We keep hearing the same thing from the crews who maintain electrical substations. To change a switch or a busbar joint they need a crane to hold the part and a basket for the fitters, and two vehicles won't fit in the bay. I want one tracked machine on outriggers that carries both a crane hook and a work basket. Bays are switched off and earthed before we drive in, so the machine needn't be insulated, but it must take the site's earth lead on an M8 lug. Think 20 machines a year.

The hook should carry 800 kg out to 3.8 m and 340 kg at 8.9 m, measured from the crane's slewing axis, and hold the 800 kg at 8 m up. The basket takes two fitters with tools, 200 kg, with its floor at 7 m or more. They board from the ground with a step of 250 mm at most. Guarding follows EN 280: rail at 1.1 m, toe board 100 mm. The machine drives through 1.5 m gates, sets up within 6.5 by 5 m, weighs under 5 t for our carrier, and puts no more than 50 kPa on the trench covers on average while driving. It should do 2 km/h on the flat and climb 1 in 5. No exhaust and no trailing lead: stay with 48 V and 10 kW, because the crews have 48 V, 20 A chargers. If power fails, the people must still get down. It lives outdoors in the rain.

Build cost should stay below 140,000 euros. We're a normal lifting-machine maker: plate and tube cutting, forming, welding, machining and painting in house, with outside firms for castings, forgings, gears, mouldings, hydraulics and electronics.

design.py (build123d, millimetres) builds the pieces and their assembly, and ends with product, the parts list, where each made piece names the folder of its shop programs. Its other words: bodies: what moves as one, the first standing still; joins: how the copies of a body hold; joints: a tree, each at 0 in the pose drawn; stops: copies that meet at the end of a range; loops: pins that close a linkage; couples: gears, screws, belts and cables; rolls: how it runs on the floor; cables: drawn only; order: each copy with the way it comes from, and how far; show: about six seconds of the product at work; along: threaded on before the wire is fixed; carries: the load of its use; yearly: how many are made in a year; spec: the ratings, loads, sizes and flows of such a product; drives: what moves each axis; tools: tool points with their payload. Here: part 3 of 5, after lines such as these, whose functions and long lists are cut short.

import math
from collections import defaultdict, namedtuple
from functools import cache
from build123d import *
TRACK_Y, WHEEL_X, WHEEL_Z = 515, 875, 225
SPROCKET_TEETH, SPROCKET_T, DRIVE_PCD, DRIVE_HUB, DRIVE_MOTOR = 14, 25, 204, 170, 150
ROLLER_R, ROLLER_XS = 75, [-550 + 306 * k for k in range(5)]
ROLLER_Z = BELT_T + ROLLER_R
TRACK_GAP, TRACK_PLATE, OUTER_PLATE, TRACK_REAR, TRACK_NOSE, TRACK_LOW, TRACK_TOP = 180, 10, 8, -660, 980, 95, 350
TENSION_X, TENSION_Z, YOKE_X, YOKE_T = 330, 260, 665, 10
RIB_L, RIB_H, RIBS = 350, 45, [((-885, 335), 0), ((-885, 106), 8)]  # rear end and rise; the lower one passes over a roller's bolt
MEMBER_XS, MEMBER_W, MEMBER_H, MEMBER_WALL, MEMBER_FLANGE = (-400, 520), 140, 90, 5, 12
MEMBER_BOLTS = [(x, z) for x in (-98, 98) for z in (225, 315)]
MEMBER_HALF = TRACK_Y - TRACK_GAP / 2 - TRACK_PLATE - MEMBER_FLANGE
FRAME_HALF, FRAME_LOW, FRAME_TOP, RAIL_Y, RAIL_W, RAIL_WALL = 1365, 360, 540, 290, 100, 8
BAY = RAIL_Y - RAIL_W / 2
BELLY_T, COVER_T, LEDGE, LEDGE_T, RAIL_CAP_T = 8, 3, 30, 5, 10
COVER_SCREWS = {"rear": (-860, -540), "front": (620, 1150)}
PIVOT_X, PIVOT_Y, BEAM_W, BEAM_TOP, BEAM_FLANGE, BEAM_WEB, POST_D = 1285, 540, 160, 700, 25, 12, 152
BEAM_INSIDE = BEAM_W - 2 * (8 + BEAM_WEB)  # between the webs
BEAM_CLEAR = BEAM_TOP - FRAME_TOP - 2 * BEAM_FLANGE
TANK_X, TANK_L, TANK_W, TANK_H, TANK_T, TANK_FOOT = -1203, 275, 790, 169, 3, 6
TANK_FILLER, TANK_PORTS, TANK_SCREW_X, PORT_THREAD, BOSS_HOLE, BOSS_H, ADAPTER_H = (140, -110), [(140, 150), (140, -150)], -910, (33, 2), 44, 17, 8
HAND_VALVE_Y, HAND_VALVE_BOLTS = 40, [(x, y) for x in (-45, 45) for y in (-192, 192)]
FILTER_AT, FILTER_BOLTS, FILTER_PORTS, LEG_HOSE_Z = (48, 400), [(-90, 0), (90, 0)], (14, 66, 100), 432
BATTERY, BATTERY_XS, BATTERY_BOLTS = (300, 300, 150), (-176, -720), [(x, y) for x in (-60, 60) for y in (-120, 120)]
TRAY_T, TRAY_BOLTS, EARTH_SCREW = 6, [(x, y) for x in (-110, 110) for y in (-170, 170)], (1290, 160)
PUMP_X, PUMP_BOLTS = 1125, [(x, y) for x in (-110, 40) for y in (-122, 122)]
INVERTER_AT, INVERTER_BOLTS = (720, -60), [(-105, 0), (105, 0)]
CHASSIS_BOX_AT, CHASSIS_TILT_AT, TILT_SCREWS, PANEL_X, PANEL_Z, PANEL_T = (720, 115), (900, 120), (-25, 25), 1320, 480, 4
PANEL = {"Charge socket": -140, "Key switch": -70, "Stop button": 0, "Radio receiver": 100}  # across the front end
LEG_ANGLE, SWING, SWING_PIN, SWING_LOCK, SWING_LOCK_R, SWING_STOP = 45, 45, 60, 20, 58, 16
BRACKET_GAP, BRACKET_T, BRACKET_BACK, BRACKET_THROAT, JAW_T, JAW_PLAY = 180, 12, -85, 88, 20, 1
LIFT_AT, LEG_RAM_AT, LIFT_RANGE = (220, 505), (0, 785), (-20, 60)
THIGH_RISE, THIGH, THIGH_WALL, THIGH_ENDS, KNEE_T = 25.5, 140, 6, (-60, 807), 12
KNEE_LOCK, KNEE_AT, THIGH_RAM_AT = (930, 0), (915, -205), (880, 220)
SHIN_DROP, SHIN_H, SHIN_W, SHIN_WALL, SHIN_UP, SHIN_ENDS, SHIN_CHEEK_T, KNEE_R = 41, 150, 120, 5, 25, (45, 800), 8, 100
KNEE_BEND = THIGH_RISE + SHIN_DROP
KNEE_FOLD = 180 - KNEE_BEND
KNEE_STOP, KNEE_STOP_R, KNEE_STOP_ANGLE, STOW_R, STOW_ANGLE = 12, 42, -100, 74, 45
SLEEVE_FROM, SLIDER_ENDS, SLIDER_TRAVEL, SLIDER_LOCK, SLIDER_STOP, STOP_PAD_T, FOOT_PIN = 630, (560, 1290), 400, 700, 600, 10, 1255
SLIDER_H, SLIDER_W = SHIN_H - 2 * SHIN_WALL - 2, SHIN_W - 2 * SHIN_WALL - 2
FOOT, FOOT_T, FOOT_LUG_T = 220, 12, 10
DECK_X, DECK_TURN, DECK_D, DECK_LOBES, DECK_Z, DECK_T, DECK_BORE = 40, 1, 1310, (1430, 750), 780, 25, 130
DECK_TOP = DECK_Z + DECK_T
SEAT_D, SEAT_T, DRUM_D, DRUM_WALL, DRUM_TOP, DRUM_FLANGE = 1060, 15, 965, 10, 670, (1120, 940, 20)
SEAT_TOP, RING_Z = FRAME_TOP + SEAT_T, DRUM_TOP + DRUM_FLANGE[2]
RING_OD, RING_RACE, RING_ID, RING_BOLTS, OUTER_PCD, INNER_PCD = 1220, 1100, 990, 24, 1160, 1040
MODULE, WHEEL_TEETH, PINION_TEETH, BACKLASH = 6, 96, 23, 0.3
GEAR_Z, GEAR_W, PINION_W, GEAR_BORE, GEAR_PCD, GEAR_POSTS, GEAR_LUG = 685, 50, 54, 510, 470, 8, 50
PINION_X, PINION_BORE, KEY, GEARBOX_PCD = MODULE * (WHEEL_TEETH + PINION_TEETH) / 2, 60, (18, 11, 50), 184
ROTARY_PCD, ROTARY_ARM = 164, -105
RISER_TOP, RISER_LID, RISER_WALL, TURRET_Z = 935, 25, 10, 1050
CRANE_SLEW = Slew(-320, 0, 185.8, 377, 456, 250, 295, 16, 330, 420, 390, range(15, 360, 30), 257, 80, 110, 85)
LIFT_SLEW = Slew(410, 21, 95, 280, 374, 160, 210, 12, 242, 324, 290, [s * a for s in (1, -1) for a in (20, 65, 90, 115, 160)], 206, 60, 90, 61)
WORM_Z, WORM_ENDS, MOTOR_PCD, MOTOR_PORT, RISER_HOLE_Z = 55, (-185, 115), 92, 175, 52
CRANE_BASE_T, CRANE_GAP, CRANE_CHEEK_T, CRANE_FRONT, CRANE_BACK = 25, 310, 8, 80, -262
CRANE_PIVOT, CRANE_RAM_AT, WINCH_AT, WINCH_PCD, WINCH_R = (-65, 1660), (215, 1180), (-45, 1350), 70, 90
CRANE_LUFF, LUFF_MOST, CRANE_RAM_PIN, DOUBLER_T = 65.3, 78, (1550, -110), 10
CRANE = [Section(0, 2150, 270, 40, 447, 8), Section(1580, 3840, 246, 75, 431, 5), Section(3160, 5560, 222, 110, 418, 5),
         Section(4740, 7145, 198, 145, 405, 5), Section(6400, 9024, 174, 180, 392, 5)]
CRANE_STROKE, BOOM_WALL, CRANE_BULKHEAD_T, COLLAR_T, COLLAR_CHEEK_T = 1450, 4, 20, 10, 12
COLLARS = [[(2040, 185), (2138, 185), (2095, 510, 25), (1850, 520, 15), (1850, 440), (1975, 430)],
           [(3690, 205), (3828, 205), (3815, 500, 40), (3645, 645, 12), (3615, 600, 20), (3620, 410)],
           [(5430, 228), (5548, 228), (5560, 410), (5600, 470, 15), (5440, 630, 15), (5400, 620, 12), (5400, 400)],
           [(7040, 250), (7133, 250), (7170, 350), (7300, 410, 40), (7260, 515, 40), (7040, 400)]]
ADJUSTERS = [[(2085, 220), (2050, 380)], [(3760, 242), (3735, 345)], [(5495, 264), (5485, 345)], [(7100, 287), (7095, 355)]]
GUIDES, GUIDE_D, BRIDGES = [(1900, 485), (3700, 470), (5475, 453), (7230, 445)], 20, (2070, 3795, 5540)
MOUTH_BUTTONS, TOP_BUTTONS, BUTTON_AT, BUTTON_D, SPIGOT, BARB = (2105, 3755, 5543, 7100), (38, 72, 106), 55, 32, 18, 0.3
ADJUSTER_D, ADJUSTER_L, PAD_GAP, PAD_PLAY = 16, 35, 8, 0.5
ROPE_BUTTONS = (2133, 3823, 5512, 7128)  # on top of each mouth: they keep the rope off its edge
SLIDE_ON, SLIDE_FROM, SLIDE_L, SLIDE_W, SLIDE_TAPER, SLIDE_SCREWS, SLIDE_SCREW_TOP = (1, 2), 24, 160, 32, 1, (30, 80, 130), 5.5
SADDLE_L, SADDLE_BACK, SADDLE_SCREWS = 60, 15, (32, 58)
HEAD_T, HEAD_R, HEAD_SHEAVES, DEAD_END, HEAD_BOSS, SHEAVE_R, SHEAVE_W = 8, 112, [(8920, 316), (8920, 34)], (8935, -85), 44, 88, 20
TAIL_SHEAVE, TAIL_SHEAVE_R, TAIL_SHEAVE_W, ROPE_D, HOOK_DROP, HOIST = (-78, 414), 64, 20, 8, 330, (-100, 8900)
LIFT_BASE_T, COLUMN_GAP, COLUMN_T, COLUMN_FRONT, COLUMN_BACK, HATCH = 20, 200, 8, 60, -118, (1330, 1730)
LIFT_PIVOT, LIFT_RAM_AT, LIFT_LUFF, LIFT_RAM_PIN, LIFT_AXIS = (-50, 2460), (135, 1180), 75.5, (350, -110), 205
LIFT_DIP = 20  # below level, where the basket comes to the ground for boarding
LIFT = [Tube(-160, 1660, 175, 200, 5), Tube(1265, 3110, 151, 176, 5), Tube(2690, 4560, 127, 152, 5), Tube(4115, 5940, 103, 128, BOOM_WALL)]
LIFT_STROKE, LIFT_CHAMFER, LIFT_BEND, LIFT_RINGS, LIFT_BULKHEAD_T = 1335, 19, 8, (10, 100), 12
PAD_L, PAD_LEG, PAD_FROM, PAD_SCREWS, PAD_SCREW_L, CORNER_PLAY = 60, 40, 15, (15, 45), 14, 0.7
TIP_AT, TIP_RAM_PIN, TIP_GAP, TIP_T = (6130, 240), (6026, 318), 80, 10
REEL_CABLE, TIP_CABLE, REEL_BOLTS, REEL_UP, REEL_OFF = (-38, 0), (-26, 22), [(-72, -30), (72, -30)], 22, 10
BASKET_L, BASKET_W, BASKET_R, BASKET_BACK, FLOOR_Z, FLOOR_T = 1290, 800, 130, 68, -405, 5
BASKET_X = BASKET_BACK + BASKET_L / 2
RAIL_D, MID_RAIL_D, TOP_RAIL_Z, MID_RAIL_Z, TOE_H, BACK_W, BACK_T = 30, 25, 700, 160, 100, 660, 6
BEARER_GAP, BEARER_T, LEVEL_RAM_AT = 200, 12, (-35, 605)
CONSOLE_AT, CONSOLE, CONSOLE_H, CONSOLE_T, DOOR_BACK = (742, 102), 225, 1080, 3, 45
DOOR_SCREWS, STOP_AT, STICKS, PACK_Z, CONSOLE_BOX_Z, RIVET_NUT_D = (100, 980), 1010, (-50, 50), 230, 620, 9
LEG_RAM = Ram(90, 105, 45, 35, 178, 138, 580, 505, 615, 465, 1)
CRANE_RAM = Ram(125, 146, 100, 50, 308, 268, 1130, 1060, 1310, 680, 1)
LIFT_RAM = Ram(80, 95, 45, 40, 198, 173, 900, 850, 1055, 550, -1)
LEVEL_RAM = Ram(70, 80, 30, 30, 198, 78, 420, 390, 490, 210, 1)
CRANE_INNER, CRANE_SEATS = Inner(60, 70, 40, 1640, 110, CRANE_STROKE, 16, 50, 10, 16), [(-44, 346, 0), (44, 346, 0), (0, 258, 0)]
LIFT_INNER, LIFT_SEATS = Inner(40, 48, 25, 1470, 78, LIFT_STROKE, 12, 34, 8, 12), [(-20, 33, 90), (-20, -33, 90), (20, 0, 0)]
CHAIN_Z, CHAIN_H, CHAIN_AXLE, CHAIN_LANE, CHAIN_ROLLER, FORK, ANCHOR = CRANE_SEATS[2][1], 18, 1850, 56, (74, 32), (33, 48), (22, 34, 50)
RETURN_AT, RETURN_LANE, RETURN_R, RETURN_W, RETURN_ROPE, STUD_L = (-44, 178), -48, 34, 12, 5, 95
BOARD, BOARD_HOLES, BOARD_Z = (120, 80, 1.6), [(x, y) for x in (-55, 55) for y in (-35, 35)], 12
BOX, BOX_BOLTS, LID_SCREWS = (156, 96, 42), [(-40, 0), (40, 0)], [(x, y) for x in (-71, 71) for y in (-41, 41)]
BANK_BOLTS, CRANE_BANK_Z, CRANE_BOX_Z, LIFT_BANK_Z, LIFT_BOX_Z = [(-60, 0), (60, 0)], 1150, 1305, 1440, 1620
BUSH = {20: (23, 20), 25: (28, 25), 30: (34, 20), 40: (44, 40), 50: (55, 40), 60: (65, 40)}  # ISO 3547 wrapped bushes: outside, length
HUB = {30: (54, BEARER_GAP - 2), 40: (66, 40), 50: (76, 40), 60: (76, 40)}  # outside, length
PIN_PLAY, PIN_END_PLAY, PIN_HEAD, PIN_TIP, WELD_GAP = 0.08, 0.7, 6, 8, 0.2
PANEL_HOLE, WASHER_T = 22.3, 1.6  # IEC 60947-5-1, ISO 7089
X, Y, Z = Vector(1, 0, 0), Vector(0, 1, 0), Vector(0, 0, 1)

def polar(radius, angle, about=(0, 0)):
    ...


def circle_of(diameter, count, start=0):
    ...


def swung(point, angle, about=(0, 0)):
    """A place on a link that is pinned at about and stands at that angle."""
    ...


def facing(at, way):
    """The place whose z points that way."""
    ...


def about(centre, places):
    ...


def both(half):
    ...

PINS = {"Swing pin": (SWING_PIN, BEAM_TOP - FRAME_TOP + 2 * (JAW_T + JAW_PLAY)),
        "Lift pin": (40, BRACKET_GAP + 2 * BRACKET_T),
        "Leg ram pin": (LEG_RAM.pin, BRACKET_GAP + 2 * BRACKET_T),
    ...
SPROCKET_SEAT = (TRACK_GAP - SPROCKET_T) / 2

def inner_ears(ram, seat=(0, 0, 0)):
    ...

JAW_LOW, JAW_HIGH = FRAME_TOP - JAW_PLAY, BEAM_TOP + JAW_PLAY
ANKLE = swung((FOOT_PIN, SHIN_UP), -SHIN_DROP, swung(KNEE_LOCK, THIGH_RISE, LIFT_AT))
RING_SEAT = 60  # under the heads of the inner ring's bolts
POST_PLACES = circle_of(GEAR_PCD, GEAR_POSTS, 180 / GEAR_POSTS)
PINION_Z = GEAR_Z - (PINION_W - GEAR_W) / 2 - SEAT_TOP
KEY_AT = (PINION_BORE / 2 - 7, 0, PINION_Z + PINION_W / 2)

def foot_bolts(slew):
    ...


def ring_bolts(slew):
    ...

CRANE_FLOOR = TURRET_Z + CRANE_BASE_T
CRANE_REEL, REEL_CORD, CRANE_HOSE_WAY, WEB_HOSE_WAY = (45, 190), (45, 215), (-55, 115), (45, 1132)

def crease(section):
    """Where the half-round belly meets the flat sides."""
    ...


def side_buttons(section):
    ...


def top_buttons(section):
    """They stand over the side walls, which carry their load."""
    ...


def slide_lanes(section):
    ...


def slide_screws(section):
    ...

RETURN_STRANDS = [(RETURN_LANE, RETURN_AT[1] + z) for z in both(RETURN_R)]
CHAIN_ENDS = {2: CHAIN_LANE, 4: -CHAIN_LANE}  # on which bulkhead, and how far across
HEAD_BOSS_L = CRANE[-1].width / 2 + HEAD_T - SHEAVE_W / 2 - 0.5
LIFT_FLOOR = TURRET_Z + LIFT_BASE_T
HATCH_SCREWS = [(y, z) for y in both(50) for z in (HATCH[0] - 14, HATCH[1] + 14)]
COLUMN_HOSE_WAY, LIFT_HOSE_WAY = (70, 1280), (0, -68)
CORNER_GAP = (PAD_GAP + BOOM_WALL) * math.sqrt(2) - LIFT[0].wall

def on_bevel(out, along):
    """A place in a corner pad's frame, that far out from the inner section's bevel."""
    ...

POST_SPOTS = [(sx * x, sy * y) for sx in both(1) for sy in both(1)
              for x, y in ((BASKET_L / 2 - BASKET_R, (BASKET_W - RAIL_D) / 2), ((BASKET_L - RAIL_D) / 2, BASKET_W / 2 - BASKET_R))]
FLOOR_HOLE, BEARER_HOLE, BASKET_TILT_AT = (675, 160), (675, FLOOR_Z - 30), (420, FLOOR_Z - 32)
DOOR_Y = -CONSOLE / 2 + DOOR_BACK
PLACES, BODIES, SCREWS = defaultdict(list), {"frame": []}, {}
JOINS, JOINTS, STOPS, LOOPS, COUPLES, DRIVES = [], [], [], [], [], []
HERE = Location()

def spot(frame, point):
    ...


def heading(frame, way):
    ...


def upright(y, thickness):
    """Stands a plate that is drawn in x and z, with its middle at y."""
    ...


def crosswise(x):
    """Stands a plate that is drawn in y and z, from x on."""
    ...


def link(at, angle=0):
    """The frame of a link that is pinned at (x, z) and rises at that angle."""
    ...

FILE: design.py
class Bench:
    """A group that is built aside: its frame, the body that it belongs to, and its steps."""

    def __init__(self, name, frame=HERE, body="frame"):
        self.name, self.frame, self.body, self.steps = name, frame, body, []

    def aside(self, place, body=None):
        """The same steps, from another frame."""
        bench = Bench(self.name, self.frame * place, body or self.body)
        bench.steps = self.steps
        return bench

    def copy(self, piece, place=HERE, body=None):
        PLACES[piece].append(self.frame * place)
        name = f"{piece}-{len(PLACES[piece])}"
        BODIES.setdefault(body or self.body, []).append(name)
        return name

    def step(self, names, way=Z, travel=400, path=None):
        move = {"path": [heading(self.frame, p) for p in path]} if path else {"from": heading(self.frame, way), "travel": travel}
        self.steps.append({"put": names, **move})
        return names

    def put(self, piece, place=HERE, way=Z, travel=400, body=None, path=None, **joins):
        name = self.step([self.copy(piece, place, body)], way, travel, path)[0]
        JOINS.extend([name, other, kind] for kind, others in joins.items() for other in others)
        return name

    def unit(self, parts, way=Z, travel=400):
        """The parts of one bought unit: (piece, place, body)."""
        return self.step([self.copy(*part) for part in parts], way, travel)

    def fit(self, group, way=Z, travel=400, path=None):
        self.steps.append({"group": group.name, "steps": group.steps})
        self.step([f"@{group.name}"], way, travel, path)

    def screws(self, kind, d, length, seats, way, body=None, travel=0, path=None):
        piece = f"{kind} M{d}x{length}"
        SCREWS[piece] = kind, d, length
        return self.step([self.copy(piece, facing(seat, way), body) for seat in seats], way, travel or length + 10, path)

    def nuts(self, d, seats, way, *on):
        self.step([self.copy(f"Lock nut M{d}", facing(seat, way)) for seat in seats], path=[way * 20, *(on or [way * 50])])

    def wheel(self, piece, bore, place, way, name=None):
        """A wheel with its bush, as a body of its own."""
        name = name or piece.lower()
        wheel = Bench(name, self.frame * place, name)
        wheel.put(f"Bush {bore}", Pos(0, 0, -BUSH[bore][1] / 2), press=[wheel.put(piece)])
        self.fit(wheel, way)

    def pin(self, piece, at, body=None, way=-Y):
        """A pin about the place at, with its head to that side, and its circlip."""
        d, grip = PINS[piece]
        middle = Vector(at[0], 0, at[1])
        name = self.put(piece, facing(middle + way * grip / 2, way), way, grip + 30, body)
        self.put(f"Circlip {d}", facing(middle - way * (grip / 2 + PIN_END_PLAY), -way), -way, 20, body)
        return name

    def hubs(self, d, at, width, plates):
        """A hub welded into the plate on each side; gives the places of their bushes."""
        for s, plate in zip(both(1), plates):
            yield self.put(f"Hub {d}", facing((at[0], s * (width / 2 - HUB[d][1]), at[1]), Y * s), Y * s, 80, weld=[plate]), facing((at[0], s * (width / 2 - BUSH[d][1]), at[1]), Y * s)

    def bushes(self, d, hubs):
        for s, (ring, place) in zip(both(1), hubs):
            self.put(f"Bush {d}", place, Y * s, 60, press=[ring])

    def joint(self, name, kind, on, at, axis, moves=None, **more):
        JOINTS.append({"name": name, "type": kind, "on": on, "moves": moves or name, "at": spot(self.frame, at), "axis": heading(self.frame, axis), **more})

    def hinge(self, name, on, at, moves=None, **more):
        """A level hinge at (x, z); a positive turn raises +x."""
        self.joint(name, "hinge", on, (at[0], 0, at[1]), -Y, moves, **more)

    def ram(self, piece, ram, name, on, works, foot, head, way):
        """A ram from its foot on one body to its head on another."""
        length, angle = math.dist(foot, head), math.degrees(math.atan2(head[1] - foot[1], head[0] - foot[0]))
        parts = self.unit([(piece, link(foot, angle), f"{name} barrel"), (f"{piece} rod", link(head, angle), f"{name} rod")], way, 700)
        self.hinge(f"{name} barrel", on, foot)
        reach = [round(ram.closed - length, 2), round(ram.closed + ram.stroke - length, 2)]
        self.joint(f"{name} rod", "slide", f"{name} barrel", (head[0], 0, head[1]), heading(link(foot, angle), X), range=reach)
        LOOPS.append({"between": [f"{name} rod", works], "at": spot(self.frame, (head[0], 0, head[1])), "axis": heading(self.frame, Y)})
        return parts

    def control_box(self, name, place, wall, *path):
        """A board in its box, screwed to a wall from behind."""
        box = Bench(name, self.frame * place, self.body)
        box.put("Control box")
        box.put("Node board", Pos(0, 0, BOARD_Z))
        box.screws("Cap screw", 3, 8, [(x, y, BOARD_Z + BOARD[2]) for x, y in BOARD_HOLES], Z)
        box.put("Control box lid", Pos(0, 0, BOX[2]))
        box.screws("Cap screw", 4, 12, [(x, y, BOX[2] + 4) for x, y in LID_SCREWS], Z)
        self.fit(box, path=path)
        self.screws("Cap screw", 6, {3: 10, 6: 12, 8: 16}[wall], [spot(place, (x, y, -wall)) for x, y in BOX_BOLTS], Vector(heading(place, -Z)))

    def inclinometer(self, place, way, travel=200):
        self.put("Inclinometer", place, way, travel)
        self.screws("Cap screw", 6, 12, [spot(place, (x, 0, 4)) for x in TILT_SCREWS], Vector(heading(place, Z)))


def drive(joint, by, rated, peak, speed):
    """Rated is at 175 bar, and peak at the relief valve's 210."""
    DRIVES.append({"joint": joint, "by": list(by), "rated": rated, "peak": peak, "speed": speed, "brake": True})  # a ram's brake is its holding valve, and a worm locks itself


def build_frame(shop):
    """The frame's weldment."""
    under = FRAME_LOW - BELLY_T
    belly = shop.put("Belly plate", Pos(0, 0, under))
    rails = [shop.put("Frame rail", Pos(0, y, (FRAME_LOW + FRAME_TOP) / 2), weld=[belly]) for y in both(RAIL_Y)]
    for s, rail, turn in zip(both(1), rails, (Rot(0, 180, 0), Rot(180, 0, 0))):
        shop.put("Cover ledge", Pos(0, s * BAY, FRAME_TOP - COVER_T) * turn, weld=[rail])
        for end in both(1):
            for x in (PIVOT_X - BEAM_W / 2 + RAIL_CAP_T / 2, FRAME_HALF - RAIL_CAP_T / 2):
                shop.put("Rail cap", Pos(0, s * RAIL_Y, (FRAME_LOW + FRAME_TOP) / 2) * crosswise(end * x - RAIL_CAP_T / 2), X * end, 200, weld=[rail])
    shop.put("Filter plate", crosswise(-FRAME_HALF + 6), -X, 100, weld=rails)
    shop.put("Switch panel", crosswise(PANEL_X), X, 100, weld=rails)
    for x in MEMBER_XS:
        across = Pos(x, 0, 0) * Rot(0, 0, 90)
        member = shop.put("Cross member", across * Pos(0, 0, under - MEMBER_H / 2), -Z, 150, weld=[belly])
        for s in both(1):
            shop.put("Member flange", across * crosswise(s * (MEMBER_HALF + MEMBER_FLANGE / 2) - MEMBER_FLANGE / 2), Y * s, 100, weld=[member])
    for end, turn in (("Front", 0), ("Rear", 180)):
        beam = Bench(f"{end} crossbeam", Rot(0, 0, turn) * Pos(PIVOT_X, 0, FRAME_TOP))
        lower = beam.put("Lower beam flange")
        posts = [beam.put("Pivot post", Pos(0, y, BEAM_FLANGE), weld=[lower]) for y in both(PIVOT_Y)]
        webs = [beam.put("Beam web", Pos(0, 0, BEAM_FLANGE) * crosswise(s * (BEAM_INSIDE + BEAM_WEB) / 2 - BEAM_WEB / 2), weld=[lower, *posts]) for s in both(1)]
        upper = beam.put(f"{end} beam flange", Pos(0, 0, BEAM_FLANGE + BEAM_CLEAR), weld=posts + webs)
        for flange, face, out in ((lower, 0, -Z), (upper, BEAM_TOP - FRAME_TOP, Z)):
            for y in both(PIVOT_Y):
                place = facing(Vector(0, y, face) - out * HUB[SWING_PIN][1], out)
                beam.put(f"Bush {SWING_PIN}", place, out, 60, press=[beam.put(f"Hub {SWING_PIN}", place, out, 60, weld=[flange])])
        shop.fit(beam)
        JOINS.extend([lower, rail, "weld"] for rail in rails)
    seat = shop.put("Seat plate", Pos(DECK_X, 0, FRAME_TOP), weld=rails)
    drum = shop.put("Drum", Pos(DECK_X, 0, SEAT_TOP), weld=[seat])
    shop.put("Drum flange", Pos(DECK_X, 0, DRUM_TOP), weld=[drum])


def build_track(shop, side, s):
    track, out, name = Bench(f"{side} track frame", Pos(0, s * TRACK_Y, 0)), Y * s, f"{side} track"
    outside = TRACK_GAP / 2 + TRACK_PLATE
    inner = track.put("Inner track plate", upright(-s * (outside - TRACK_PLATE / 2), TRACK_PLATE))
    for at, rise in RIBS:
        track.put("Drive rib", Pos(0, -s * outside, 0) * link(at, rise) * Rot(90 + 90 * s, 0, 0) * Pos(0, 0, -TRACK_PLATE / 2), -out, 100, weld=[inner])
    roof = track.put("Track roof", Pos(0, 0, TRACK_TOP - 16), out, 250, weld=[inner])
    bulkhead = track.put("Track bulkhead", crosswise(TENSION_X - TRACK_PLATE), out, 250, weld=[inner, roof])
    track.put("Outer track plate", upright(s * (TRACK_GAP + OUTER_PLATE) / 2, OUTER_PLATE), out, 100, weld=[roof, bulkhead])
    yoke = Bench(f"{side} idler yoke", track.frame)
    back = yoke.put("Yoke back", crosswise(YOKE_X))
    for k in both(1):
        yoke.put("Yoke arm", upright(k * (TRACK_GAP / 2 - 1 - YOKE_T / 2), YOKE_T), Y * k, 100, weld=[back])
    yoke.put("Track adjuster", facing((TENSION_X, 0, TENSION_Z), X), -X, 100)
    yoke.screws("Hex bolt", 16, 35, [(YOKE_X + YOKE_T, 0, TENSION_Z)], X)
    place = facing((WHEEL_X, 0, WHEEL_Z), Y)
    _, idler = yoke.unit([("Idler shaft", place), ("Idler", place, f"{side} idler")], X, 300)
    track.fit(yoke, X, 700)
    track.screws("Hex bolt", 16, 35, [(TENSION_X - TRACK_PLATE, 0, TENSION_Z)], -X)
    wheels = [(f"{side} idler", idler, (WHEEL_X, WHEEL_Z))]
    for k, x in enumerate(ROLLER_XS, 1):
        place = facing((x, 0, ROLLER_Z), Y)
        wheels.append((f"{side} roller {k}", track.unit([("Roller shaft", place), ("Roller", place, f"{side} roller {k}")], -Z, 120)[1], (x, ROLLER_Z)))
    for k in both(1):
        track.screws("Cap screw", 16, 35, [(WHEEL_X, k * (TRACK_GAP / 2 - 1), WHEEL_Z)], Y * k)
        track.screws("Hex bolt", 16, 35, [(x, k * (TRACK_GAP / 2 + OUTER_PLATE if k == s else outside), ROLLER_Z) for x in ROLLER_XS], Y * k)
    place = facing((-WHEEL_X, -s * TRACK_GAP / 2, WHEEL_Z), out)
    motor = track.unit([("Travel drive", place), ("Travel drive hub", place, name)], out)
    track.screws("Cap screw", 12, 25, [spot(place, (x, y, -TRACK_PLATE)) for x, y in circle_of(DRIVE_PCD, 6)], -out)
    sprocket = track.put("Sprocket", place * Pos(0, 0, SPROCKET_SEAT), out, 200, name)
    track.screws("Cap screw", 12, 45, [spot(place, (x, y, SPROCKET_SEAT + SPROCKET_T)) for x, y in circle_of(DRIVE_PCD, 8)], out, name)
    shop.fit(track, out, 500)
    bolts = [p for x in MEMBER_XS for p in about((x, 0), MEMBER_BOLTS)]
    shop.screws("Hex bolt", 12, 40, [(x, s * MEMBER_HALF, z) for x, z in bolts], -out)
    for x, z in MEMBER_BOLTS[::-1]:  # the nuts come up between the rollers
        shop.nuts(12, [(at + x, s * (TRACK_Y - TRACK_GAP / 2), z) for at in MEMBER_XS], out, -X * x, -Z * 400)
    belt = shop.copy("Track belt", Pos(0, s * TRACK_Y, WHEEL_Z) * Rot(90, 0, 0))
    shop.steps.append({"put": [belt], "in_place": "wound"})  # it is endless, and is levered on with the idler let back
    track.hinge(name, "frame", (-WHEEL_X, WHEEL_Z))
    drive(name, motor, 1750, 2100, 210)  # 125 mL through 6 : 1
    for body, wheel, at in wheels:
        track.hinge(body, "frame", at)
        COUPLES.append({"follows": body, "drive": name, "between": [wheel, sprocket], "belt": belt})


def build_power(shop):
    under = FRAME_LOW - BELLY_T
    for way in (-Y, Y):
        shop.step([shop.copy("Rail grommet", facing(Vector(x, y, LEG_HOSE_Z) + way * RAIL_W / 2, way)) for x in both(PIVOT_X) for y in both(RAIL_Y)], way, 30)
    tray = Bench("battery on its tray", Pos(BATTERY_XS[0], 0, under))
    tray.put("Battery tray", Pos(0, 0, -TRAY_T))
    tray.put("Battery")
    tray.screws("Hex bolt", 8, 20, [(*p, -TRAY_T) for p in BATTERY_BOLTS], -Z)
    shop.fit(tray, -Z, 200)
    shop.screws("Hex bolt", 8, 16, [(*p, under - TRAY_T) for p in about((BATTERY_XS[0], 0), TRAY_BOLTS)], -Z)
    shop.put("Battery", Pos(BATTERY_XS[1], 0, FRAME_LOW))
    shop.screws("Hex bolt", 8, 20, [(*p, under) for p in about((BATTERY_XS[1], 0), BATTERY_BOLTS)], -Z)
    shop.put("Pump set", Pos(PUMP_X, 0, under - 10), -Z, 130)
    shop.screws("Hex bolt", 8, 20, [(*p, under - 10) for p in about((PUMP_X, 0), PUMP_BOLTS)], -Z)
    shop.put("Motor controller", Pos(*INVERTER_AT, FRAME_LOW))
    shop.screws("Cap screw", 8, 16, [(*p, FRAME_LOW + 8) for p in about(INVERTER_AT, INVERTER_BOLTS)], Z)
    shop.control_box("chassis controls", Pos(*CHASSIS_BOX_AT, FRAME_LOW), BELLY_T, Z * 300)
    shop.inclinometer(Pos(*CHASSIS_TILT_AT, FRAME_LOW), Z, 400)
    for (piece, y), behind in zip(PANEL.items(), ("Panel nut", "Key contacts", "Stop contacts", "Panel nut")):
        shop.put(piece, facing((PANEL_X + PANEL_T, y, PANEL_Z), X), X, 100)
        shop.put(behind, facing((PANEL_X, y, PANEL_Z), -X), path=[-X * 190, Z * 400])
    shop.put("Washer", facing((*EARTH_SCREW, under), -Z), -Z, 50)
    shop.screws("Hex bolt", 8, 12, [(*EARTH_SCREW, under - WASHER_T)], -Z)  # takes the lead to the substation's earth
    shop.put("Filter block", Plane((6 - FRAME_HALF, *FILTER_AT), x_dir=-Y, z_dir=-X).location, -X, 200)
    shop.screws("Hex bolt", 10, 25, [(14 - FRAME_HALF, y, z) for y, z in about(FILTER_AT, FILTER_BOLTS)], X)
    shop.put("Hand valve", Pos(-PIVOT_X, HAND_VALVE_Y, BEAM_TOP))
    shop.screws("Cap screw", 10, 30, [(*p, BEAM_TOP + 14) for p in about((-PIVOT_X, HAND_VALVE_Y), HAND_VALVE_BOLTS)], Z)
    tank = Bench("oil tank", Pos(TANK_X, 0, FRAME_TOP + TANK_FOOT))
    trough = tank.put("Tank trough", Pos(TANK_L / 2, 0, 0) * Rot(0, 0, 90))
    ends = [tank.put("Tank end", Pos(TANK_L / 2, 0, 0) * upright(s * (TANK_W - TANK_T) / 2, TANK_T), Y * s, 100, weld=[trough]) for s in both(1)]
    top = tank.put("Tank top", Pos(0, 0, TANK_H - TANK_T), weld=[trough, *ends])
    for y, port in zip(both(RAIL_Y), TANK_PORTS):
        tank.put("Tank foot", Pos(-TANK_X, y, -TANK_FOOT), -Z, 100, weld=[trough])
        tank.put("Tank boss", facing((*port, 0), -Z), -Z, 100, weld=[trough])
    tank.put("Tank boss", Pos(*TANK_FILLER, TANK_H), weld=[top])
    for port in TANK_PORTS:
        tank.put("Port adapter", facing((*port, -BOSS_H), -Z), -Z, 50)
    tank.put("Breather cap", Pos(*TANK_FILLER, TANK_H + BOSS_H))
    shop.fit(tank)
    shop.screws("Hex bolt", 8, 16, [(TANK_SCREW_X, y + k, FRAME_TOP + TANK_FOOT) for y in both(RAIL_Y) for k in both(18)], Z)
    for end, xs in COVER_SCREWS.items():
        shop.put(f"{end.title()} cover", Pos(0, 0, FRAME_TOP - COVER_T), path=[Z * 60, Y * 900])
        shop.screws("Cap screw", 5, 8, [(x, y, FRAME_TOP) for x in xs for y in both(BAY - LEDGE / 2 - 2)], Z)


def leg_frame(sx, sy):
    return Pos(sx * PIVOT_X, sy * PIVOT_Y, 0) * Rot(0, 0, sy * (90 - sx * (90 - LEG_ANGLE)))

def build_leg(shop, name, sx, sy):
    root = leg_frame(sx, sy)
    bracket, leg = Bench(f"{name} bracket", root, f"{name} bracket"), shop.aside(root, f"{name} bracket")
    thigh = Bench(f"{name} thigh", root * link(LIFT_AT, THIGH_RISE), f"{name} thigh")
    shin = Bench(f"{name} shin", thigh.frame * link(KNEE_LOCK, -KNEE_BEND), f"{name} shin")
    foot = Bench(f"{name} foot", root * Pos(ANKLE[0], 0, 0), f"{name} foot")
    axis = Pos(0, 0, SHIN_UP)

    jaws = [bracket.put("Lower jaw", Pos(0, 0, JAW_LOW - JAW_T))]
    web = bracket.put("Bracket web", crosswise(BRACKET_THROAT), weld=jaws)
    jaws.append(bracket.put("Upper jaw", Pos(0, 0, JAW_HIGH), weld=[web]))
    for s in both(1):
        bracket.put("Bracket cheek", upright(s * (BRACKET_GAP + BRACKET_T) / 2, BRACKET_T), Y * s, 100, weld=[*jaws, web])
    leg.fit(bracket, X, 300)
    leg.pin("Swing pin", (0, (FRAME_TOP + BEAM_TOP) / 2), way=Z)
    swing_stop = leg.screws("Hex bolt", SWING_STOP, 35, [(SWING_LOCK_R, 0, JAW_HIGH + JAW_T)], Z)[0]
    swing_lock = leg.put("Swing lock pin", Pos(-SWING_LOCK_R, 0, JAW_HIGH + JAW_T), body=f"{name} swing lock")

    tube = thigh.put("Thigh")
    thigh.put("Thigh cap", crosswise(THIGH_ENDS[1]), X, 100, weld=[tube])
    plates = [thigh.put("Knee plate", upright(s * (THIGH + KNEE_T) / 2, KNEE_T), Y * s, 100, weld=[tube]) for s in both(1)]
    thigh.bushes(40, list(thigh.hubs(40, (0, 0), BRACKET_GAP - 2, [tube, tube])))
    leg.fit(thigh, X)
    leg.pin("Lift pin", LIFT_AT)
    head = swung(THIGH_RAM_AT, THIGH_RISE, LIFT_AT)
    ram = leg.ram("Leg ram", LEG_RAM, name, bracket.body, thigh.body, LEG_RAM_AT, head, Z)
    leg.pin("Leg ram pin", LEG_RAM_AT, way=Y)
    leg.pin("Knee pin", head, thigh.body)

    outer = shin.put("Shin", axis)
    for s in both(1):
        shin.put("Shin sleeve", axis * Rot(90 - 90 * s, 0, 0), Y * s, 100, weld=[outer])
    pad = Pos(SLIDER_STOP, 0, SHIN_UP - SHIN_H / 2 - STOP_PAD_T)
    shin.put("Stop pad", pad, -Z, 50, weld=[outer])
    cheeks = [shin.put("Shin cheek", upright(-(SHIN_W + SHIN_CHEEK_T) / 2, SHIN_CHEEK_T), -Y, 100, weld=[outer])]
    cap = shin.put("Knee cap", Rot(0, 0, -90), Y, 200, weld=cheeks)
    cheeks.append(shin.put("Shin cheek", upright((SHIN_W + SHIN_CHEEK_T) / 2, SHIN_CHEEK_T), Y, 100, weld=[outer, cap]))
    slider = shin.put("Slider", axis, X, 300, f"{name} slider")
    slider_stop = shin.screws("Hex bolt", 10, 20, [pad.position], -Z)[0]
    slider_lock = shin.put("Slider lock pin", facing((SLIDER_LOCK, SHIN_W / 2 + SHIN_WALL, SHIN_UP), Y), Y, 200, f"{name} slider lock")
    plate = foot.put("Foot plate")
    for s in both(1):
        foot.put("Foot lug", upright(s * (SLIDER_W + 2 + FOOT_LUG_T) / 2, FOOT_LUG_T), weld=[plate])
    shin.fit(foot, Vector(heading(link((0, 0), SHIN_DROP), X)), 300)
    shin.pin("Foot pin", (FOOT_PIN, SHIN_UP), foot.body)
    leg.fit(shin, X, 500)
    knee, lock = [swung(p, THIGH_RISE, LIFT_AT) for p in (KNEE_AT, KNEE_LOCK)]
    stop, face = swung(polar(KNEE_STOP_R, KNEE_STOP_ANGLE, KNEE_AT), THIGH_RISE, LIFT_AT), THIGH / 2 + KNEE_T
    leg.pin("Knee pin", knee, thigh.body)
    knee_stop = [leg.screws("Hex bolt", KNEE_STOP, 20, [(stop[0], s * face, stop[1])], Y * s, thigh.body)[0] for s in both(1)][0]
    knee_lock = leg.put("Knee lock pin", facing((lock[0], -face, lock[1]), -Y), -Y, 200, f"{name} knee lock")

    flange, raised = "Front beam flange-1" if sx > 0 else "Rear beam flange-1", {f"{name} lift": LIFT_RANGE[1]}
    leg.joint(f"{name} swing", "hinge", "frame", (0, 0, BEAM_TOP), Z, bracket.body, range=[-SWING, SWING], after={f"{name} swing lock": 45, **raised}, holds_by=[swing_lock, flange])
    leg.joint(f"{name} swing lock", "slide", bracket.body, (-SWING_LOCK_R, 0, JAW_HIGH), Z, range=[0, 45], loose=True)
    leg.hinge(f"{name} lift", bracket.body, LIFT_AT, thigh.body, range=list(LIFT_RANGE))
    leg.hinge(f"{name} knee", thigh.body, knee, shin.body, range=[-KNEE_FOLD, 0], after={f"{name} knee lock": 185, **raised}, holds_by=[knee_lock, cheeks[0]])
    leg.joint(f"{name} knee lock", "slide", thigh.body, (lock[0], 0, lock[1]), -Y, range=[0, 185], loose=True)
    shin.joint(f"{name} extension", "slide", shin.body, (SLIDER_LOCK, 0, SHIN_UP), X, f"{name} slider", range=[-SLIDER_TRAVEL, 0], after={f"{name} slider lock": 150, **raised}, holds_by=[slider_lock, slider])
    shin.joint(f"{name} slider lock", "slide", shin.body, (SLIDER_LOCK, 0, SHIN_UP), Y, range=[0, 150], loose=True)
    leg.hinge(f"{name} foot", f"{name} slider", ANKLE, slack=True)
    for joint, ends, pair in (("swing", both(SWING), [swing_stop, flange]), ("knee", (-KNEE_FOLD, 0), [knee_stop, cheeks[0]]), ("extension", (-SLIDER_TRAVEL, 0), [slider_stop, slider])):
        STOPS.extend({"joint": f"{name} {joint}", "at": at, "between": pair} for at in ends)
    drive(f"{name} lift", ram, 31000, 37000, 4)  # bore 90, on an arm of 280 with the leg right down


DECK = Pos(DECK_X, 0, 0) * Rot(0, 0, DECK_TURN)


def turret_frame(slew):
    return DECK * Pos(slew.x, 0, 0) * Rot(0, 0, slew.turn)


def worm_frame(slew):
    return DECK * Pos(slew.x, 0, 0) * Rot(0, 0, slew.worm_way)


def build_deck(shop):
    ratio = -WHEEL_TEETH / PINION_TEETH
    case = Pos(DECK_X + PINION_X, 0, SEAT_TOP)
    shaft, seat = case * Rot(0, 0, ratio * DECK_TURN), Pos(DECK_X, 0, SEAT_TOP)
    gearbox = shop.unit([("Slew gearbox", case), ("Slew gearbox shaft", shaft, "slew pinion")])
    shop.screws("Cap screw", 12, 30, [spot(case, (x, y, 15)) for x, y in circle_of(GEARBOX_PCD, 6, 30)], Z)
    shop.put("Pinion key", shaft * Pos(*KEY_AT), body="slew pinion", path=[Vector(heading(shaft, X)) * 20, Z * 200])
    pinion = shop.put("Slew pinion", shaft * Pos(0, 0, PINION_Z), body="slew pinion")
    shop.put(f"Circlip {PINION_BORE}", shaft * Pos(0, 0, PINION_Z + PINION_W), travel=20, body="slew pinion")
    shop.unit([("Rotary joint spool", seat), ("Rotary joint housing", DECK * Pos(0, 0, SEAT_TOP), "deck")])
    shop.screws("Cap screw", 12, 25, [spot(seat, (ROTARY_ARM, 0, 10))], Z)
    shop.unit([("Inner slewing ring", Pos(DECK_X, 0, RING_Z)), ("Outer slewing ring", DECK * Pos(0, 0, RING_Z), "deck")])
    shop.screws("Cap screw", 16, 80, [(DECK_X + x, y, RING_Z + RING_SEAT) for x, y in circle_of(INNER_PCD, RING_BOLTS)], Z)

    deck = Bench("deck", DECK, "deck")
    plate = deck.put("Deck", Pos(0, 0, DECK_Z))
    for name, slew in (("Crane", CRANE_SLEW), ("Lift", LIFT_SLEW)):
        place = Pos(slew.x, 0, 0) * Rot(0, 0, slew.worm_way)
        tube = deck.put(f"{name} riser", place * Pos(0, 0, DECK_TOP), weld=[plate])
        deck.put(f"{name} riser lid", place * Pos(0, 0, RISER_TOP - RISER_LID), weld=[tube])
        out = Vector(heading(place, Vector(slew.worm_at, MOTOR_PORT).normalized()))
        deck.put("Riser grommet", facing(Vector(slew.x, 0, DECK_TOP + RISER_HOLE_Z) + out * slew.riser / 2, out), out, 30)
    for x, y in POST_PLACES:
        deck.put("Wheel post", facing((x, y, DECK_Z), -Z), -Z, 100, weld=[plate])
    wheel = deck.put("Slew wheel", Pos(0, 0, GEAR_Z), -Z, 100)
    deck.screws("Hex bolt", 16, 80, [(x, y, GEAR_Z) for x, y in POST_PLACES], -Z)
    shop.fit(deck)
    shop.screws("Cap screw", 16, 55, [spot(DECK, (x, y, DECK_TOP)) for x, y in circle_of(OUTER_PCD, RING_BOLTS)], Z, "deck", 250)
    shop.screws("Sunk screw", 8, 40, [spot(DECK, (x, y, DECK_TOP)) for x, y in circle_of(ROTARY_PCD, 4, 45)], Z, "deck")
    shop.joint("deck slew", "hinge", "frame", (DECK_X, 0, DECK_Z - 45), Z, "deck")
    shop.joint("slew pinion", "hinge", "frame", (DECK_X + PINION_X, 0, SEAT_TOP + 60), Z)
    COUPLES.append({"follows": "slew pinion", "drive": "deck slew", "ratio": ratio, "between": [pinion, wheel]})
    drive("deck slew", gearbox, 6200, 7400, 5)  # 1500 N m at the pinion

    for name, slew, reach, rated in (("Crane", CRANE_SLEW, [-110, 90], 5000), ("Lift", LIFT_SLEW, [-190, 10], 3000)):
        site, key = shop.aside(worm_frame(slew), "deck"), name.lower()
        axis = facing((slew.worm_at, 0, RISER_TOP + WORM_Z), Y)
        end = axis * Pos(0, 0, WORM_ENDS[1])
        _, ring, screw = site.unit([(f"{name} worm drive", Pos(0, 0, RISER_TOP)), (f"{name} worm ring", Pos(0, 0, RISER_TOP) * Rot(0, 0, slew.turn - slew.worm_way), f"{key} turret"),
                                    (f"{name} worm", axis, f"{key} worm")])
        site.screws("Cap screw", 16, 40, [(x, y, RISER_TOP + 15) for x, y in foot_bolts(slew)], Z)
        motor = site.unit([("Slew motor", end), ("Slew motor shaft", end, f"{key} worm")], Y, 200)
        site.screws("Cap screw", 8, 25, [spot(end, (0, y, 10)) for y in both(MOTOR_PCD / 2)], Y)
        site.joint(f"{key} slew", "hinge", "deck", (0, 0, RISER_TOP + 90), Z, f"{key} turret", range=reach)
        site.joint(f"{key} worm", "hinge", "deck", (slew.worm_at, 0, RISER_TOP + WORM_Z), Y)
        COUPLES.append({"follows": f"{key} worm", "drive": f"{key} slew", "ratio": slew.ratio, "between": [screw, ring], "unit": True})
        drive(f"{key} slew", motor, rated, round(1.2 * rated), 6)  # 190 N m at the worm, which passes on 30%


def fit_telescope_ram(section, piece, ram, tail, seat, outer):
    """The barrel goes on this section's bulkhead; the rod reaches back to that of the outer one."""
    place = Pos(tail, *seat[:2]) * Rot(seat[2], 0, 0)
    group = Bench(f"{section.body} ram", section.frame * place, section.body)
    parts = group.unit([(piece, HERE), (f"{piece} rod", Pos(-ram.closed - ram.stroke, 0, 0), outer)])
    if piece == "Chain ram":
        group.wheel("Chain roller", 25, Pos(CHAIN_AXLE, 0, 0), X)
        group.pin("Roller pin", (CHAIN_AXLE, 0), way=Z)
        group.joint("chain roller", "hinge", section.body, (CHAIN_AXLE, 0, 0), Z)
    section.fit(group, -X, CHAIN_AXLE + 100)
    section.screws("Cap screw", ram.screw, 5 * round((ram.flange + 1.8 * ram.screw) / 5), [spot(place, (-ram.flange, y, z)) for y, z in inner_ears(ram)], -X)
    return parts[::-1]


def fit_cable_reel(section, tail, at):
    section.put("Cable reel", Pos(0, *at) * crosswise(tail), -X, 100)
    section.screws("Cap screw", 6, 16, [(tail - 6, y, z) for y, z in about(at, REEL_BOLTS)], -X)


CRANE_TURRET, LIFT_TURRET = turret_frame(CRANE_SLEW), turret_frame(LIFT_SLEW)
CRANE_BOOM = CRANE_TURRET * link(CRANE_PIVOT, CRANE_LUFF)
LIFT_BOOM = LIFT_TURRET * link(LIFT_PIVOT, LIFT_LUFF)
LIFT_CORE = LIFT_BOOM * Pos(0, 0, LIFT_AXIS)
BASKET = LIFT_TURRET * link(swung(TIP_AT, LIFT_LUFF, LIFT_PIVOT))
ROPE_LEAVES = polar(SHEAVE_R, 0, swung(HEAD_SHEAVES[1], CRANE_LUFF, CRANE_PIVOT))


def fit_saddle(section, k):
    """It slides in at the mouth, under the next section. The third holds the return rope, which is set taut by its stud and locked."""
    mouth, pad = CRANE[k].mouth, Bench(f"saddle {k + 1}", section.frame, section.body)
    front = mouth - SADDLE_BACK
    pad.put(f"Saddle {k + 1}", crosswise(front - SADDLE_L))
    if k == 2:
        pad.put("Rope stud", facing((mouth - 1, *RETURN_STRANDS[0]), X), -X, 100)
        pad.put("Washer", facing((front, *RETURN_STRANDS[0]), X), X, 50)
        pad.put("Stud nut", facing((front + WASHER_T, *RETURN_STRANDS[0]), X), X, 50)
    section.fit(pad, path=[X * 120, -Z * 300])
    section.screws("Cap screw", 8, 25, [(mouth - back, 0, CRANE[k].low) for back in SADDLE_SCREWS], -Z)


def build_crane_section(k):
    """Section k, with all that lie inside it."""
    size, n = CRANE[k], k + 1
    section = Bench(f"crane section {n}", CRANE_BOOM, f"crane {n}")
    shell = section.put(f"Crane shell {n}")
    top = section.put(f"Crane top {n}", Pos(0, 0, size.top - size.lid), weld=[shell])
    bulkhead = section.put(f"Crane bulkhead {n}", crosswise(size.tail), -X, 100, weld=[shell, top])

    def pair(piece, thickness, to):
        return [section.put(piece, upright(s * (size.width + thickness) / 2, thickness), Y * s, 100, weld=to) for s in both(1)]

    def lugs(piece, lane, wheel):
        for s in both(1):
            section.put(piece, Pos(size.tail, 0, 0) * upright(lane + s * (wheel + 2 + HEAD_T) / 2, HEAD_T), -X, 150, weld=[bulkhead])

    if k < len(COLLARS):
        section.put(f"Collar flange {n}", Pos(0, 0, crease(size)) * crosswise(size.mouth - COLLAR_T), -Z, 300, weld=[shell])
        cheeks = pair(f"Collar cheek {n}", COLLAR_CHEEK_T, [shell])
        if k < len(BRIDGES):
            section.put(f"Collar bridge {n}", Pos(0, 0, size.top) * crosswise(BRIDGES[k]), weld=[top])
        section.put(f"Rope guide {n}", facing((GUIDES[k][0], 0, GUIDES[k][1]), Y), Y, weld=cheeks)
    else:
        section.put("Head bulkhead", crosswise(size.mouth), X, 100, weld=[shell, top])
        plates = pair("Head plate", HEAD_T, [shell])
        section.put("Head cover", crosswise(size.mouth - BOOM_WALL), -Z, 500, weld=plates)
        for x, z in HEAD_SHEAVES:
            for s, plate in zip(both(1), plates):
                place = facing((x, s * (size.width / 2 + HEAD_T - HEAD_BOSS_L), z), Y * s)
                boss = section.put("Head boss", place, Y * s, 120, weld=[plate])
                if z < size.low:
                    section.put("Sheave guard", place, path=[-Y * s * 10, -Z * 400], weld=[boss])
        for name, (x, z), way in zip(("upper", "lower"), HEAD_SHEAVES, (Z, -Z)):
            section.wheel("Head sheave", 30, facing((x, 0, z), Y), way, f"{name} head sheave")
            section.pin("Head pin", (x, z))
            section.hinge(f"{name} head sheave", section.body, (x, z))
    if k == 0:
        hubs = list(section.hubs(50, (0, 0), CRANE_GAP - 2, pair("Crane root plate", DOUBLER_T, [shell])))
        pair("Crane ram lug", DOUBLER_T, [shell])
        lugs("Tail lug", 0, TAIL_SHEAVE_W)
        section.bushes(50, hubs)
    else:
        if k == 3:
            lugs("Return lug", RETURN_LANE, RETURN_W)
        for p in side_buttons(size):
            section.put("Side button", facing(p, Y * math.copysign(1, p[1])), Y * math.copysign(1, p[1]), 50, snap=[shell])
        if k in SLIDE_ON:
            for y in slide_lanes(size):
                section.put("Slide pad", Pos(size.tail + SLIDE_FROM, 0, size.top) * upright(y, SLIDE_W), Z, 50)
            section.screws("Sunk screw", 5, 10, [(x, y, size.top + SLIDE_SCREW_TOP) for x, y in slide_screws(size)], Z)
        else:
            for x, y in top_buttons(size):
                section.put("Top button", Pos(x, y, size.top), Z, 50, snap=[top])
        section.put("Belly button", facing((size.tail + BUTTON_AT, 0, size.low), -Z), -Z, 50, snap=[shell])
    if k in CHAIN_ENDS:  # it comes in through a ram's hole
        y, (_, up, _) = CHAIN_ENDS[k], CRANE_SEATS[0]
        across = Vector(0, math.copysign(CRANE_SEATS[1][0], y) - y, up - CHAIN_Z)
        section.put("Chain anchor", facing((size.tail + CRANE_BULKHEAD_T, y, CHAIN_Z), X), path=[X * 45, across, -X * 200])
        section.nuts(16, [(size.tail, y, CHAIN_Z)], -X)
    if n < len(CRANE):
        button = "Top button" if k else "Deep button"
        section.put(button, Pos(ROPE_BUTTONS[k], 0, size.top), Z, 50, snap=[top])
        section.put(button, facing((MOUTH_BUTTONS[k], 0, size.top - size.lid), -Z), path=[-Z * 20, X * 200], snap=[top])
        inner, ram = build_crane_section(n)
        section.fit(inner, X, size.mouth - size.tail + 50)
        fit_saddle(section, k)
        for s in both(1):
            for piece, y in (("Pad adjuster", CRANE[n].width / 2 + PAD_PLAY), ("Adjuster nut", size.width / 2 + COLLAR_CHEEK_T)):
                section.step([section.copy(piece, facing((x, s * y, z), Y * s)) for x, z in ADJUSTERS[k]], Y * s, 40)
        section.joint(f"crane telescope {n}", "slide", section.body, (size.mouth, 0, CHAIN_Z), X, inner.body, range=[-CRANE_STROKE, 0])
        if ram:
            section.screws("Cap screw", CRANE_INNER.end_screw, 45, [(size.tail, *CRANE_SEATS[k][:2])], -X)
            drive(f"crane telescope {n}", ram, 49000, 59000, 140)
        else:
            COUPLES.append({"follows": f"crane telescope {n}", "drive": f"crane telescope {k}", "ratio": 1, "cable": True})
    else:
        end = Bench("return rope's end", section.frame, section.body)
        end.put("Rope stud", facing((size.tail + CRANE_BULKHEAD_T + 2, *RETURN_STRANDS[1]), X))
        end.put("Stud nut", facing((size.tail, *RETURN_STRANDS[1]), -X), X, 50)
        section.fit(end, -X, 100)
    if k == 0:
        fit_cable_reel(section, size.tail, CRANE_REEL)
        section.wheel("Tail sheave", 20, facing((TAIL_SHEAVE[0], 0, TAIL_SHEAVE[1]), Y), Z)
        section.pin("Tail pin", TAIL_SHEAVE)
        section.hinge("tail sheave", section.body, TAIL_SHEAVE)
    if k == 3:
        lane = section.aside(Pos(size.tail, RETURN_LANE, 0))
        lane.put("Return sheave", facing((RETURN_AT[0], 0, RETURN_AT[1]), Y), -X, 100, "return sheave")
        lane.pin("Return pin", RETURN_AT)
        lane.hinge("return sheave", section.body, RETURN_AT)
    return section, k in (1, 2, 3) and fit_telescope_ram(section, "Chain ram" if k == 3 else "Crane telescope ram", CRANE_INNER, size.tail, CRANE_SEATS[k - 1], f"crane {k}")


def build_crane(shop):
    pedestal, site = Bench("crane pedestal", CRANE_TURRET, "crane turret"), shop.aside(CRANE_TURRET, "crane turret")
    base = pedestal.put("Crane base", Pos(0, 0, TURRET_Z))
    webs = [pedestal.put("Crane front web", crosswise(CRANE_FRONT), weld=[base]), pedestal.put("Crane rear web", crosswise(CRANE_BACK), weld=[base])]
    for s in both(1):
        pedestal.put("Crane cheek", upright(s * (CRANE_GAP + CRANE_CHEEK_T) / 2, CRANE_CHEEK_T), Y * s, 200, weld=[base, *webs])
    pedestal.put("Pedestal grommet", facing((CRANE_FRONT, *WEB_HOSE_WAY), -X), -X, 30)
    site.fit(pedestal)
    site.screws("Cap screw", 16, 50, [(x, y, CRANE_FLOOR) for x, y in ring_bolts(CRANE_SLEW)], Z)
    site.put("Valve bank", facing((CRANE_BACK + 8, 0, CRANE_BANK_Z), X), Z, 800)
    site.screws("Cap screw", 8, 25, [(CRANE_BACK, y, CRANE_BANK_Z) for y, _ in BANK_BOLTS], -X)
    site.control_box("crane controls", facing((CRANE_BACK + 8, 0, CRANE_BOX_Z), X), 8, Z * 600)
    axis = facing((WINCH_AT[0], 0, WINCH_AT[1]), Y)
    winch = site.unit([("Winch", axis), ("Winch drum", axis, "winch")], Z, 600)
    for s in both(1):
        face = s * (CRANE_GAP / 2 + CRANE_CHEEK_T)
        site.put("Winch cap", facing((WINCH_AT[0], face, WINCH_AT[1]), Y * s), Y * s, 200)
        site.screws("Cap screw", 12, 35, [(x, face + 8 * s, z) for x, z in about(WINCH_AT, circle_of(WINCH_PCD, 4, 45))], Y * s)
    site.fit(build_crane_section(0)[0], Z, 600)
    site.pin("Crane pin", CRANE_PIVOT)
    head = swung(CRANE_RAM_PIN, CRANE_LUFF, CRANE_PIVOT)
    ram = site.ram("Crane ram", CRANE_RAM, "crane luff", site.body, "crane 1", CRANE_RAM_AT, head, X)
    site.pin("Crane pin", CRANE_RAM_AT)
    site.pin("Crane ram pin", head, "crane 1")
    site.put("Hook", Pos(ROPE_LEAVES[0], 0, ROPE_LEAVES[1] - HOOK_DROP), -Z, body="hook")
    site.hinge("crane luff", site.body, CRANE_PIVOT, "crane 1", range=[-CRANE_LUFF, round(LUFF_MOST - CRANE_LUFF, 1)], holds_by=ram)
    site.hinge("winch", site.body, WINCH_AT, range=[round(-paid / math.radians(WINCH_R)) for paid in HOIST[::-1]])
    site.joint("hoist", "cord", "crane 5", (ROPE_LEAVES[0], 0, ROPE_LEAVES[1]), -Z, "hook", range=list(HOIST))
    COUPLES.append({"follows": "hoist", "drive": "winch", "ratio": -round(math.radians(WINCH_R), 4), "drum": winch[1]})
    drive("crane luff", ram, 115000, 138000, 3)  # bore 125, on an arm of 540 with the boom low; 320 when it is steep
    drive("winch", winch, 900, 1100, 105)  # 10 kN and 10 m a minute on the top layer


def corners(tube, x):
    """The places of four corner pads round a tube, each with its way out."""
    for k, (sy, sz) in enumerate(((1, 1), (-1, 1), (-1, -1), (1, -1))):
        yield Pos(0, sy * tube.width / 2, sz * tube.height / 2) * Rot(90 * k, 0, 0) * crosswise(x), Vector(0, sy, sz).normalized()


def build_lift_section(k):
    size, n = LIFT[k], k + 1
    section = Bench(f"lift section {n}", LIFT_CORE, f"lift {n}")
    halves = [section.put(f"Half shell {n}", Rot(180, 0, 0))]
    halves.append(section.put(f"Half shell {n}", weld=halves))
    section.put(f"Lift bulkhead {n}", crosswise(size.tail), -X, 100, weld=halves)
    pivot = Pos(0, 0, -LIFT_AXIS)
    if n < len(LIFT):
        for back in LIFT_RINGS[::-1]:
            section.put(f"Lift collar {n}", crosswise(size.mouth - back), X, 150, weld=halves)
    else:
        end = section.put("Tip plate", crosswise(size.mouth), X, 100, weld=halves)
        cheeks = [section.put("Tip cheek", pivot * upright(s * (TIP_GAP + TIP_T) / 2, TIP_T), X, 100, weld=[end]) for s in both(1)]
        eye, half = Vector(TIP_AT[0], 0, TIP_AT[1] - LIFT_AXIS), HUB[30][1] / 2
        tube = section.put("Hub 30", facing(eye - Y * half, Y), Y, 200, weld=cheeks)
        section.bushes(30, [(tube, facing(eye + Y * s * (half - BUSH[30][1]), Y * s)) for s in both(1)])
        section.put("Cable gland", facing((size.mouth + TIP_T, *TIP_CABLE), X), X, 30)
    if k == 0:
        plates = [section.put("Lift root plate", pivot * upright(s * (size.width + COLUMN_T) / 2, COLUMN_T), Y * s, 100, weld=halves) for s in both(1)]
        section.bushes(40, list(section.hubs(40, (0, -LIFT_AXIS), COLUMN_GAP - 2, plates)))
    for place, out in corners(size, size.tail + PAD_FROM) if k else ():
        section.put("Tail pad", place, out, 50)
        section.screws("Sunk screw", 4, PAD_SCREW_L, [spot(place, on_bevel(PAD_SCREW_L - BOOM_WALL, x)) for x in PAD_SCREWS], out)
    if n < len(LIFT):
        inner, ram = build_lift_section(n)
        section.fit(inner, X, size.mouth - size.tail + 50)
        for place, out in corners(LIFT[n], size.mouth - PAD_FROM - PAD_L):
            section.put("Mouth pad", place, path=[X * 120, out * 200])
            section.screws("Cap screw", 4, 14, [spot(place, on_bevel(CORNER_GAP + size.wall, x)) for x in PAD_SCREWS], out)
        section.screws("Hex bolt", LIFT_INNER.end_screw, 30, [(size.tail, *LIFT_SEATS[k][:2])], -X)
        section.joint(f"lift telescope {n}", "slide", section.body, (size.mouth, 0, 0), X, inner.body, range=[-LIFT_STROKE, 0])
        drive(f"lift telescope {n}", ram, 22000, 26000, 200)
    if k == 0:
        fit_cable_reel(section, size.tail, (0, 0))
    return section, k and fit_telescope_ram(section, "Lift telescope ram", LIFT_INNER, size.tail, LIFT_SEATS[k - 1], f"lift {k}")


CONSOLE_PLACE = Plane((*CONSOLE_AT, FLOOR_Z), x_dir=Z, z_dir=Y).location
CONSOLE_WALL = CONSOLE_AT[1] + CONSOLE / 2 - CONSOLE_T


def build_basket():
    basket, middle = Bench("basket", BASKET, "basket"), Pos(BASKET_X, 0, 0)
    floor = basket.put("Basket floor", middle * Pos(0, 0, FLOOR_Z - FLOOR_T))
    console = [basket.put("Console right half", CONSOLE_PLACE, weld=[floor])]
    console.append(basket.put("Console left half", CONSOLE_PLACE, weld=[floor, *console]))
    basket.put("Console lid", Pos(*CONSOLE_AT, FLOOR_Z + CONSOLE_H), weld=console)
    posts = [basket.put("Guard post", middle * Pos(x, y, FLOOR_Z), weld=[floor]) for x, y in POST_SPOTS]
    rails = defaultdict(list)
    for piece, place, to in (("Toe board", Plane((0, 0, FLOOR_Z), x_dir=Z, z_dir=Y).location, [floor]), ("Mid rail", Pos(0, 0, MID_RAIL_Z), None), ("Top rail", Pos(0, 0, TOP_RAIL_Z), None)):
        for turn, near in ((180, posts[:4]), (0, posts[4:])):
            rails[piece].append(basket.put(piece, middle * Rot(0, 0, turn) * place, Z, 1300, weld=(to or near) + rails[piece]))
    back = basket.put("Basket back", crosswise(BASKET_BACK - BACK_T), -X, 100, weld=[floor, posts[1], posts[3]])
    for s in both(1):
        basket.put("Basket bearer", upright(s * (BEARER_GAP + BEARER_T) / 2, BEARER_T), Y * s, 500, weld=[floor, back])
    basket.put("Floor grommet", facing((*FLOOR_HOLE, FLOOR_Z - FLOOR_T), -Z), -Z, 100)
    basket.inclinometer(facing((BASKET_TILT_AT[0], BEARER_GAP / 2 + BEARER_T, BASKET_TILT_AT[1]), Y), -Z)
    door, x = CONSOLE_AT[1] + DOOR_Y, CONSOLE_AT[0]
    basket.put("Level pump", facing((x, CONSOLE_WALL, FLOOR_Z + PACK_Z), -Y), path=[-Y * 300, Z * 1300])
    basket.screws("Cap screw", 8, 20, [(x + k, CONSOLE_WALL + CONSOLE_T, FLOOR_Z + PACK_Z) for k, _ in BANK_BOLTS], Y)
    basket.control_box("basket controls", facing((x, CONSOLE_WALL, FLOOR_Z + CONSOLE_BOX_Z), -Y), CONSOLE_T, -Y * 300, Z * 800)
    panel = Bench("console door", BASKET, "basket")
    sheet = panel.put("Console door", CONSOLE_PLACE)
    for s in both(1):
        for z in DOOR_SCREWS:
            panel.put("Rivet nut", facing((x + s * (CONSOLE / 2 - CONSOLE_T), door + 28, FLOOR_Z + z), -X * s), X * s, 30, crimp=[sheet])
    for front, behind, k, z in [("Stop button", "Stop contacts", 0, STOP_AT)] + [("Joystick", "Joystick base", k, STOP_AT - 100) for k in STICKS]:
        panel.put(front, facing((x + k, door, FLOOR_Z + z), -Y), -Y, 100)
        panel.put(behind, facing((x + k, door + CONSOLE_T, FLOOR_Z + z), Y), Y, 100)
    basket.fit(panel, path=[-Y * 200, Z * 1300])
    for s in both(1):
        basket.screws("Cap screw", 6, 16, [(x + s * CONSOLE / 2, door + 28, FLOOR_Z + z) for z in DOOR_SCREWS], X * s, path=[X * s * 60, Z * 1300])
    return basket


def build_lift(shop):
    column, site = Bench("column", LIFT_TURRET, "lift turret"), shop.aside(LIFT_TURRET, "lift turret")
    base = column.put("Column base", Pos(0, 0, TURRET_Z))
    webs = [column.put("Column front", crosswise(COLUMN_FRONT), weld=[base]), column.put("Column back", crosswise(COLUMN_BACK), weld=[base])]
    for s in both(1):
        column.put("Column side", upright(s * (COLUMN_GAP + COLUMN_T) / 2, COLUMN_T), Y * s, 200, weld=[base, *webs])
    column.put("Column grommet", facing((COLUMN_FRONT + 6, *COLUMN_HOSE_WAY), X), X, 200)
    column.put("Valve bank", Plane((COLUMN_FRONT, 0, LIFT_BANK_Z), x_dir=-Y, z_dir=-X).location, -X, 300)
    column.screws("Cap screw", 8, 20, [(COLUMN_FRONT + 6, y, LIFT_BANK_Z) for y, _ in BANK_BOLTS], X)
    column.control_box("lift controls", Plane((COLUMN_FRONT, 0, LIFT_BOX_Z), x_dir=-Y, z_dir=-X).location, 6, -X * 300)
    site.fit(column, X, 500)
    site.screws("Cap screw", 16, 50, [(x, y, LIFT_FLOOR) for x, y in ring_bolts(LIFT_SLEW)], Z, travel=1600)
    site.put("Column hatch", crosswise(COLUMN_BACK - COVER_T), -X, 100)
    site.screws("Cap screw", 6, 10, [(COLUMN_BACK - COVER_T, y, z) for y, z in HATCH_SCREWS], -X)
    site.fit(build_lift_section(0)[0], Z, 600)
    site.pin("Column pin", LIFT_PIVOT)
    head = swung(LIFT_RAM_PIN, LIFT_LUFF, LIFT_PIVOT)
    ram = site.ram("Lift ram", LIFT_RAM, "lift luff", site.body, "lift 1", LIFT_RAM_AT, head, X)
    site.pin("Column pin", LIFT_RAM_AT, way=-Y)
    site.pin("Lift ram pin", head, "lift 1")
    site.hinge("lift luff", site.body, LIFT_PIVOT, "lift 1", range=[-LIFT_LUFF - LIFT_DIP, LUFF_MOST - LIFT_LUFF], holds_by=ram)
    drive("lift luff", ram, 31000, 38000, 1.35)  # bore 80, on an arm of 360 with the boom low; 180 when it is steep. No faster than the basket levels

    tip = shop.aside(BASKET, "basket")
    tip.fit(build_basket(), X, 600)
    tip.pin("Basket pin", (0, 0))
    head = swung((TIP_RAM_PIN[0] - TIP_AT[0], TIP_RAM_PIN[1] - TIP_AT[1]), LIFT_LUFF)
    ram = tip.ram("Level ram", LEVEL_RAM, "level", "basket", "lift 4", LEVEL_RAM_AT, head, -X)
    tip.pin("Basket pin", LEVEL_RAM_AT)
    tip.pin("Tip pin", head, "lift 4")
    tip.hinge("basket level", "lift 4", (0, 0), "basket", range=[LIFT_LUFF - LUFF_MOST, LIFT_LUFF + LIFT_DIP])
    drive("basket level", ram, 4300, 5200, 1.35)  # bore 70 and rod 30, pulling, on its shortest arm of 80


LEGS = {"front left": (1, 1), "front right": (1, -1), "rear left": (-1, 1), "rear right": (-1, -1)}
SHOP = Bench("crawler")
build_frame(SHOP)
build_track(SHOP, "left", 1)
build_track(SHOP, "right", -1)
build_power(SHOP)
for leg_name, corner in LEGS.items():
    build_leg(SHOP, leg_name, *corner)
build_deck(SHOP)
build_crane(SHOP)
build_lift(SHOP)


# ---------------------------------------------------------------- ropes, hoses and cables
CABLES = []
HOSE, LEAD, FIBRE = "#30343a rubber", "dark grey rubber", "#9fadbd plastic"


def lay(d, finish, *stretches, abreast=1, side=Y, bend=3.4):
    """A run through corners, which are rounded. A stretch is (body, frame, corners); twin hoses lie abreast."""
    corners = [(body, Vector(spot(frame, p))) for body, frame, *points in stretches for p in points]
    ways = [(b - a).normalized() for (_, a), (_, b) in zip(corners, corners[1:])]
    shifts = [(d + 0.5) * (k - (abreast - 1) / 2) for k in range(abreast)]
    run = [(*corners[0], ways[0], side)]
    for (body, corner), way_in, way_out in zip(corners[1:], ways, ways[1:]):
        turn = way_in.get_angle(way_out)
        back = (bend * d + shifts[-1]) * math.tan(math.radians(turn) / 2)
        if turn > 5:
            run.append((body, corner - way_in * back, way_in, side))
            side = side.rotate(Axis((0, 0, 0), way_in.cross(way_out)), turn)
            corner += way_out * back
        run.append((body, corner, way_out, side))
    run.append((*corners[-1], ways[-1], side))
    for shift in shifts:
        CABLES.append({"d": d, "finish": finish, "through": [[body, spot(HERE, at + across * shift), heading(HERE, way)] for body, at, way, across in run]})


def twin(d, *stretches, side=Y):
    lay(d, HOSE, *stretches, abreast=2, side=side)


def rope(d, finish, *points):
    """Each point is (body, frame, place, angle at which the rope rises there)."""
    CABLES.append({"d": d, "finish": finish, "through": [[body, spot(frame, at), heading(frame * link((0, 0), angle), X)] for body, frame, at, angle in points]})
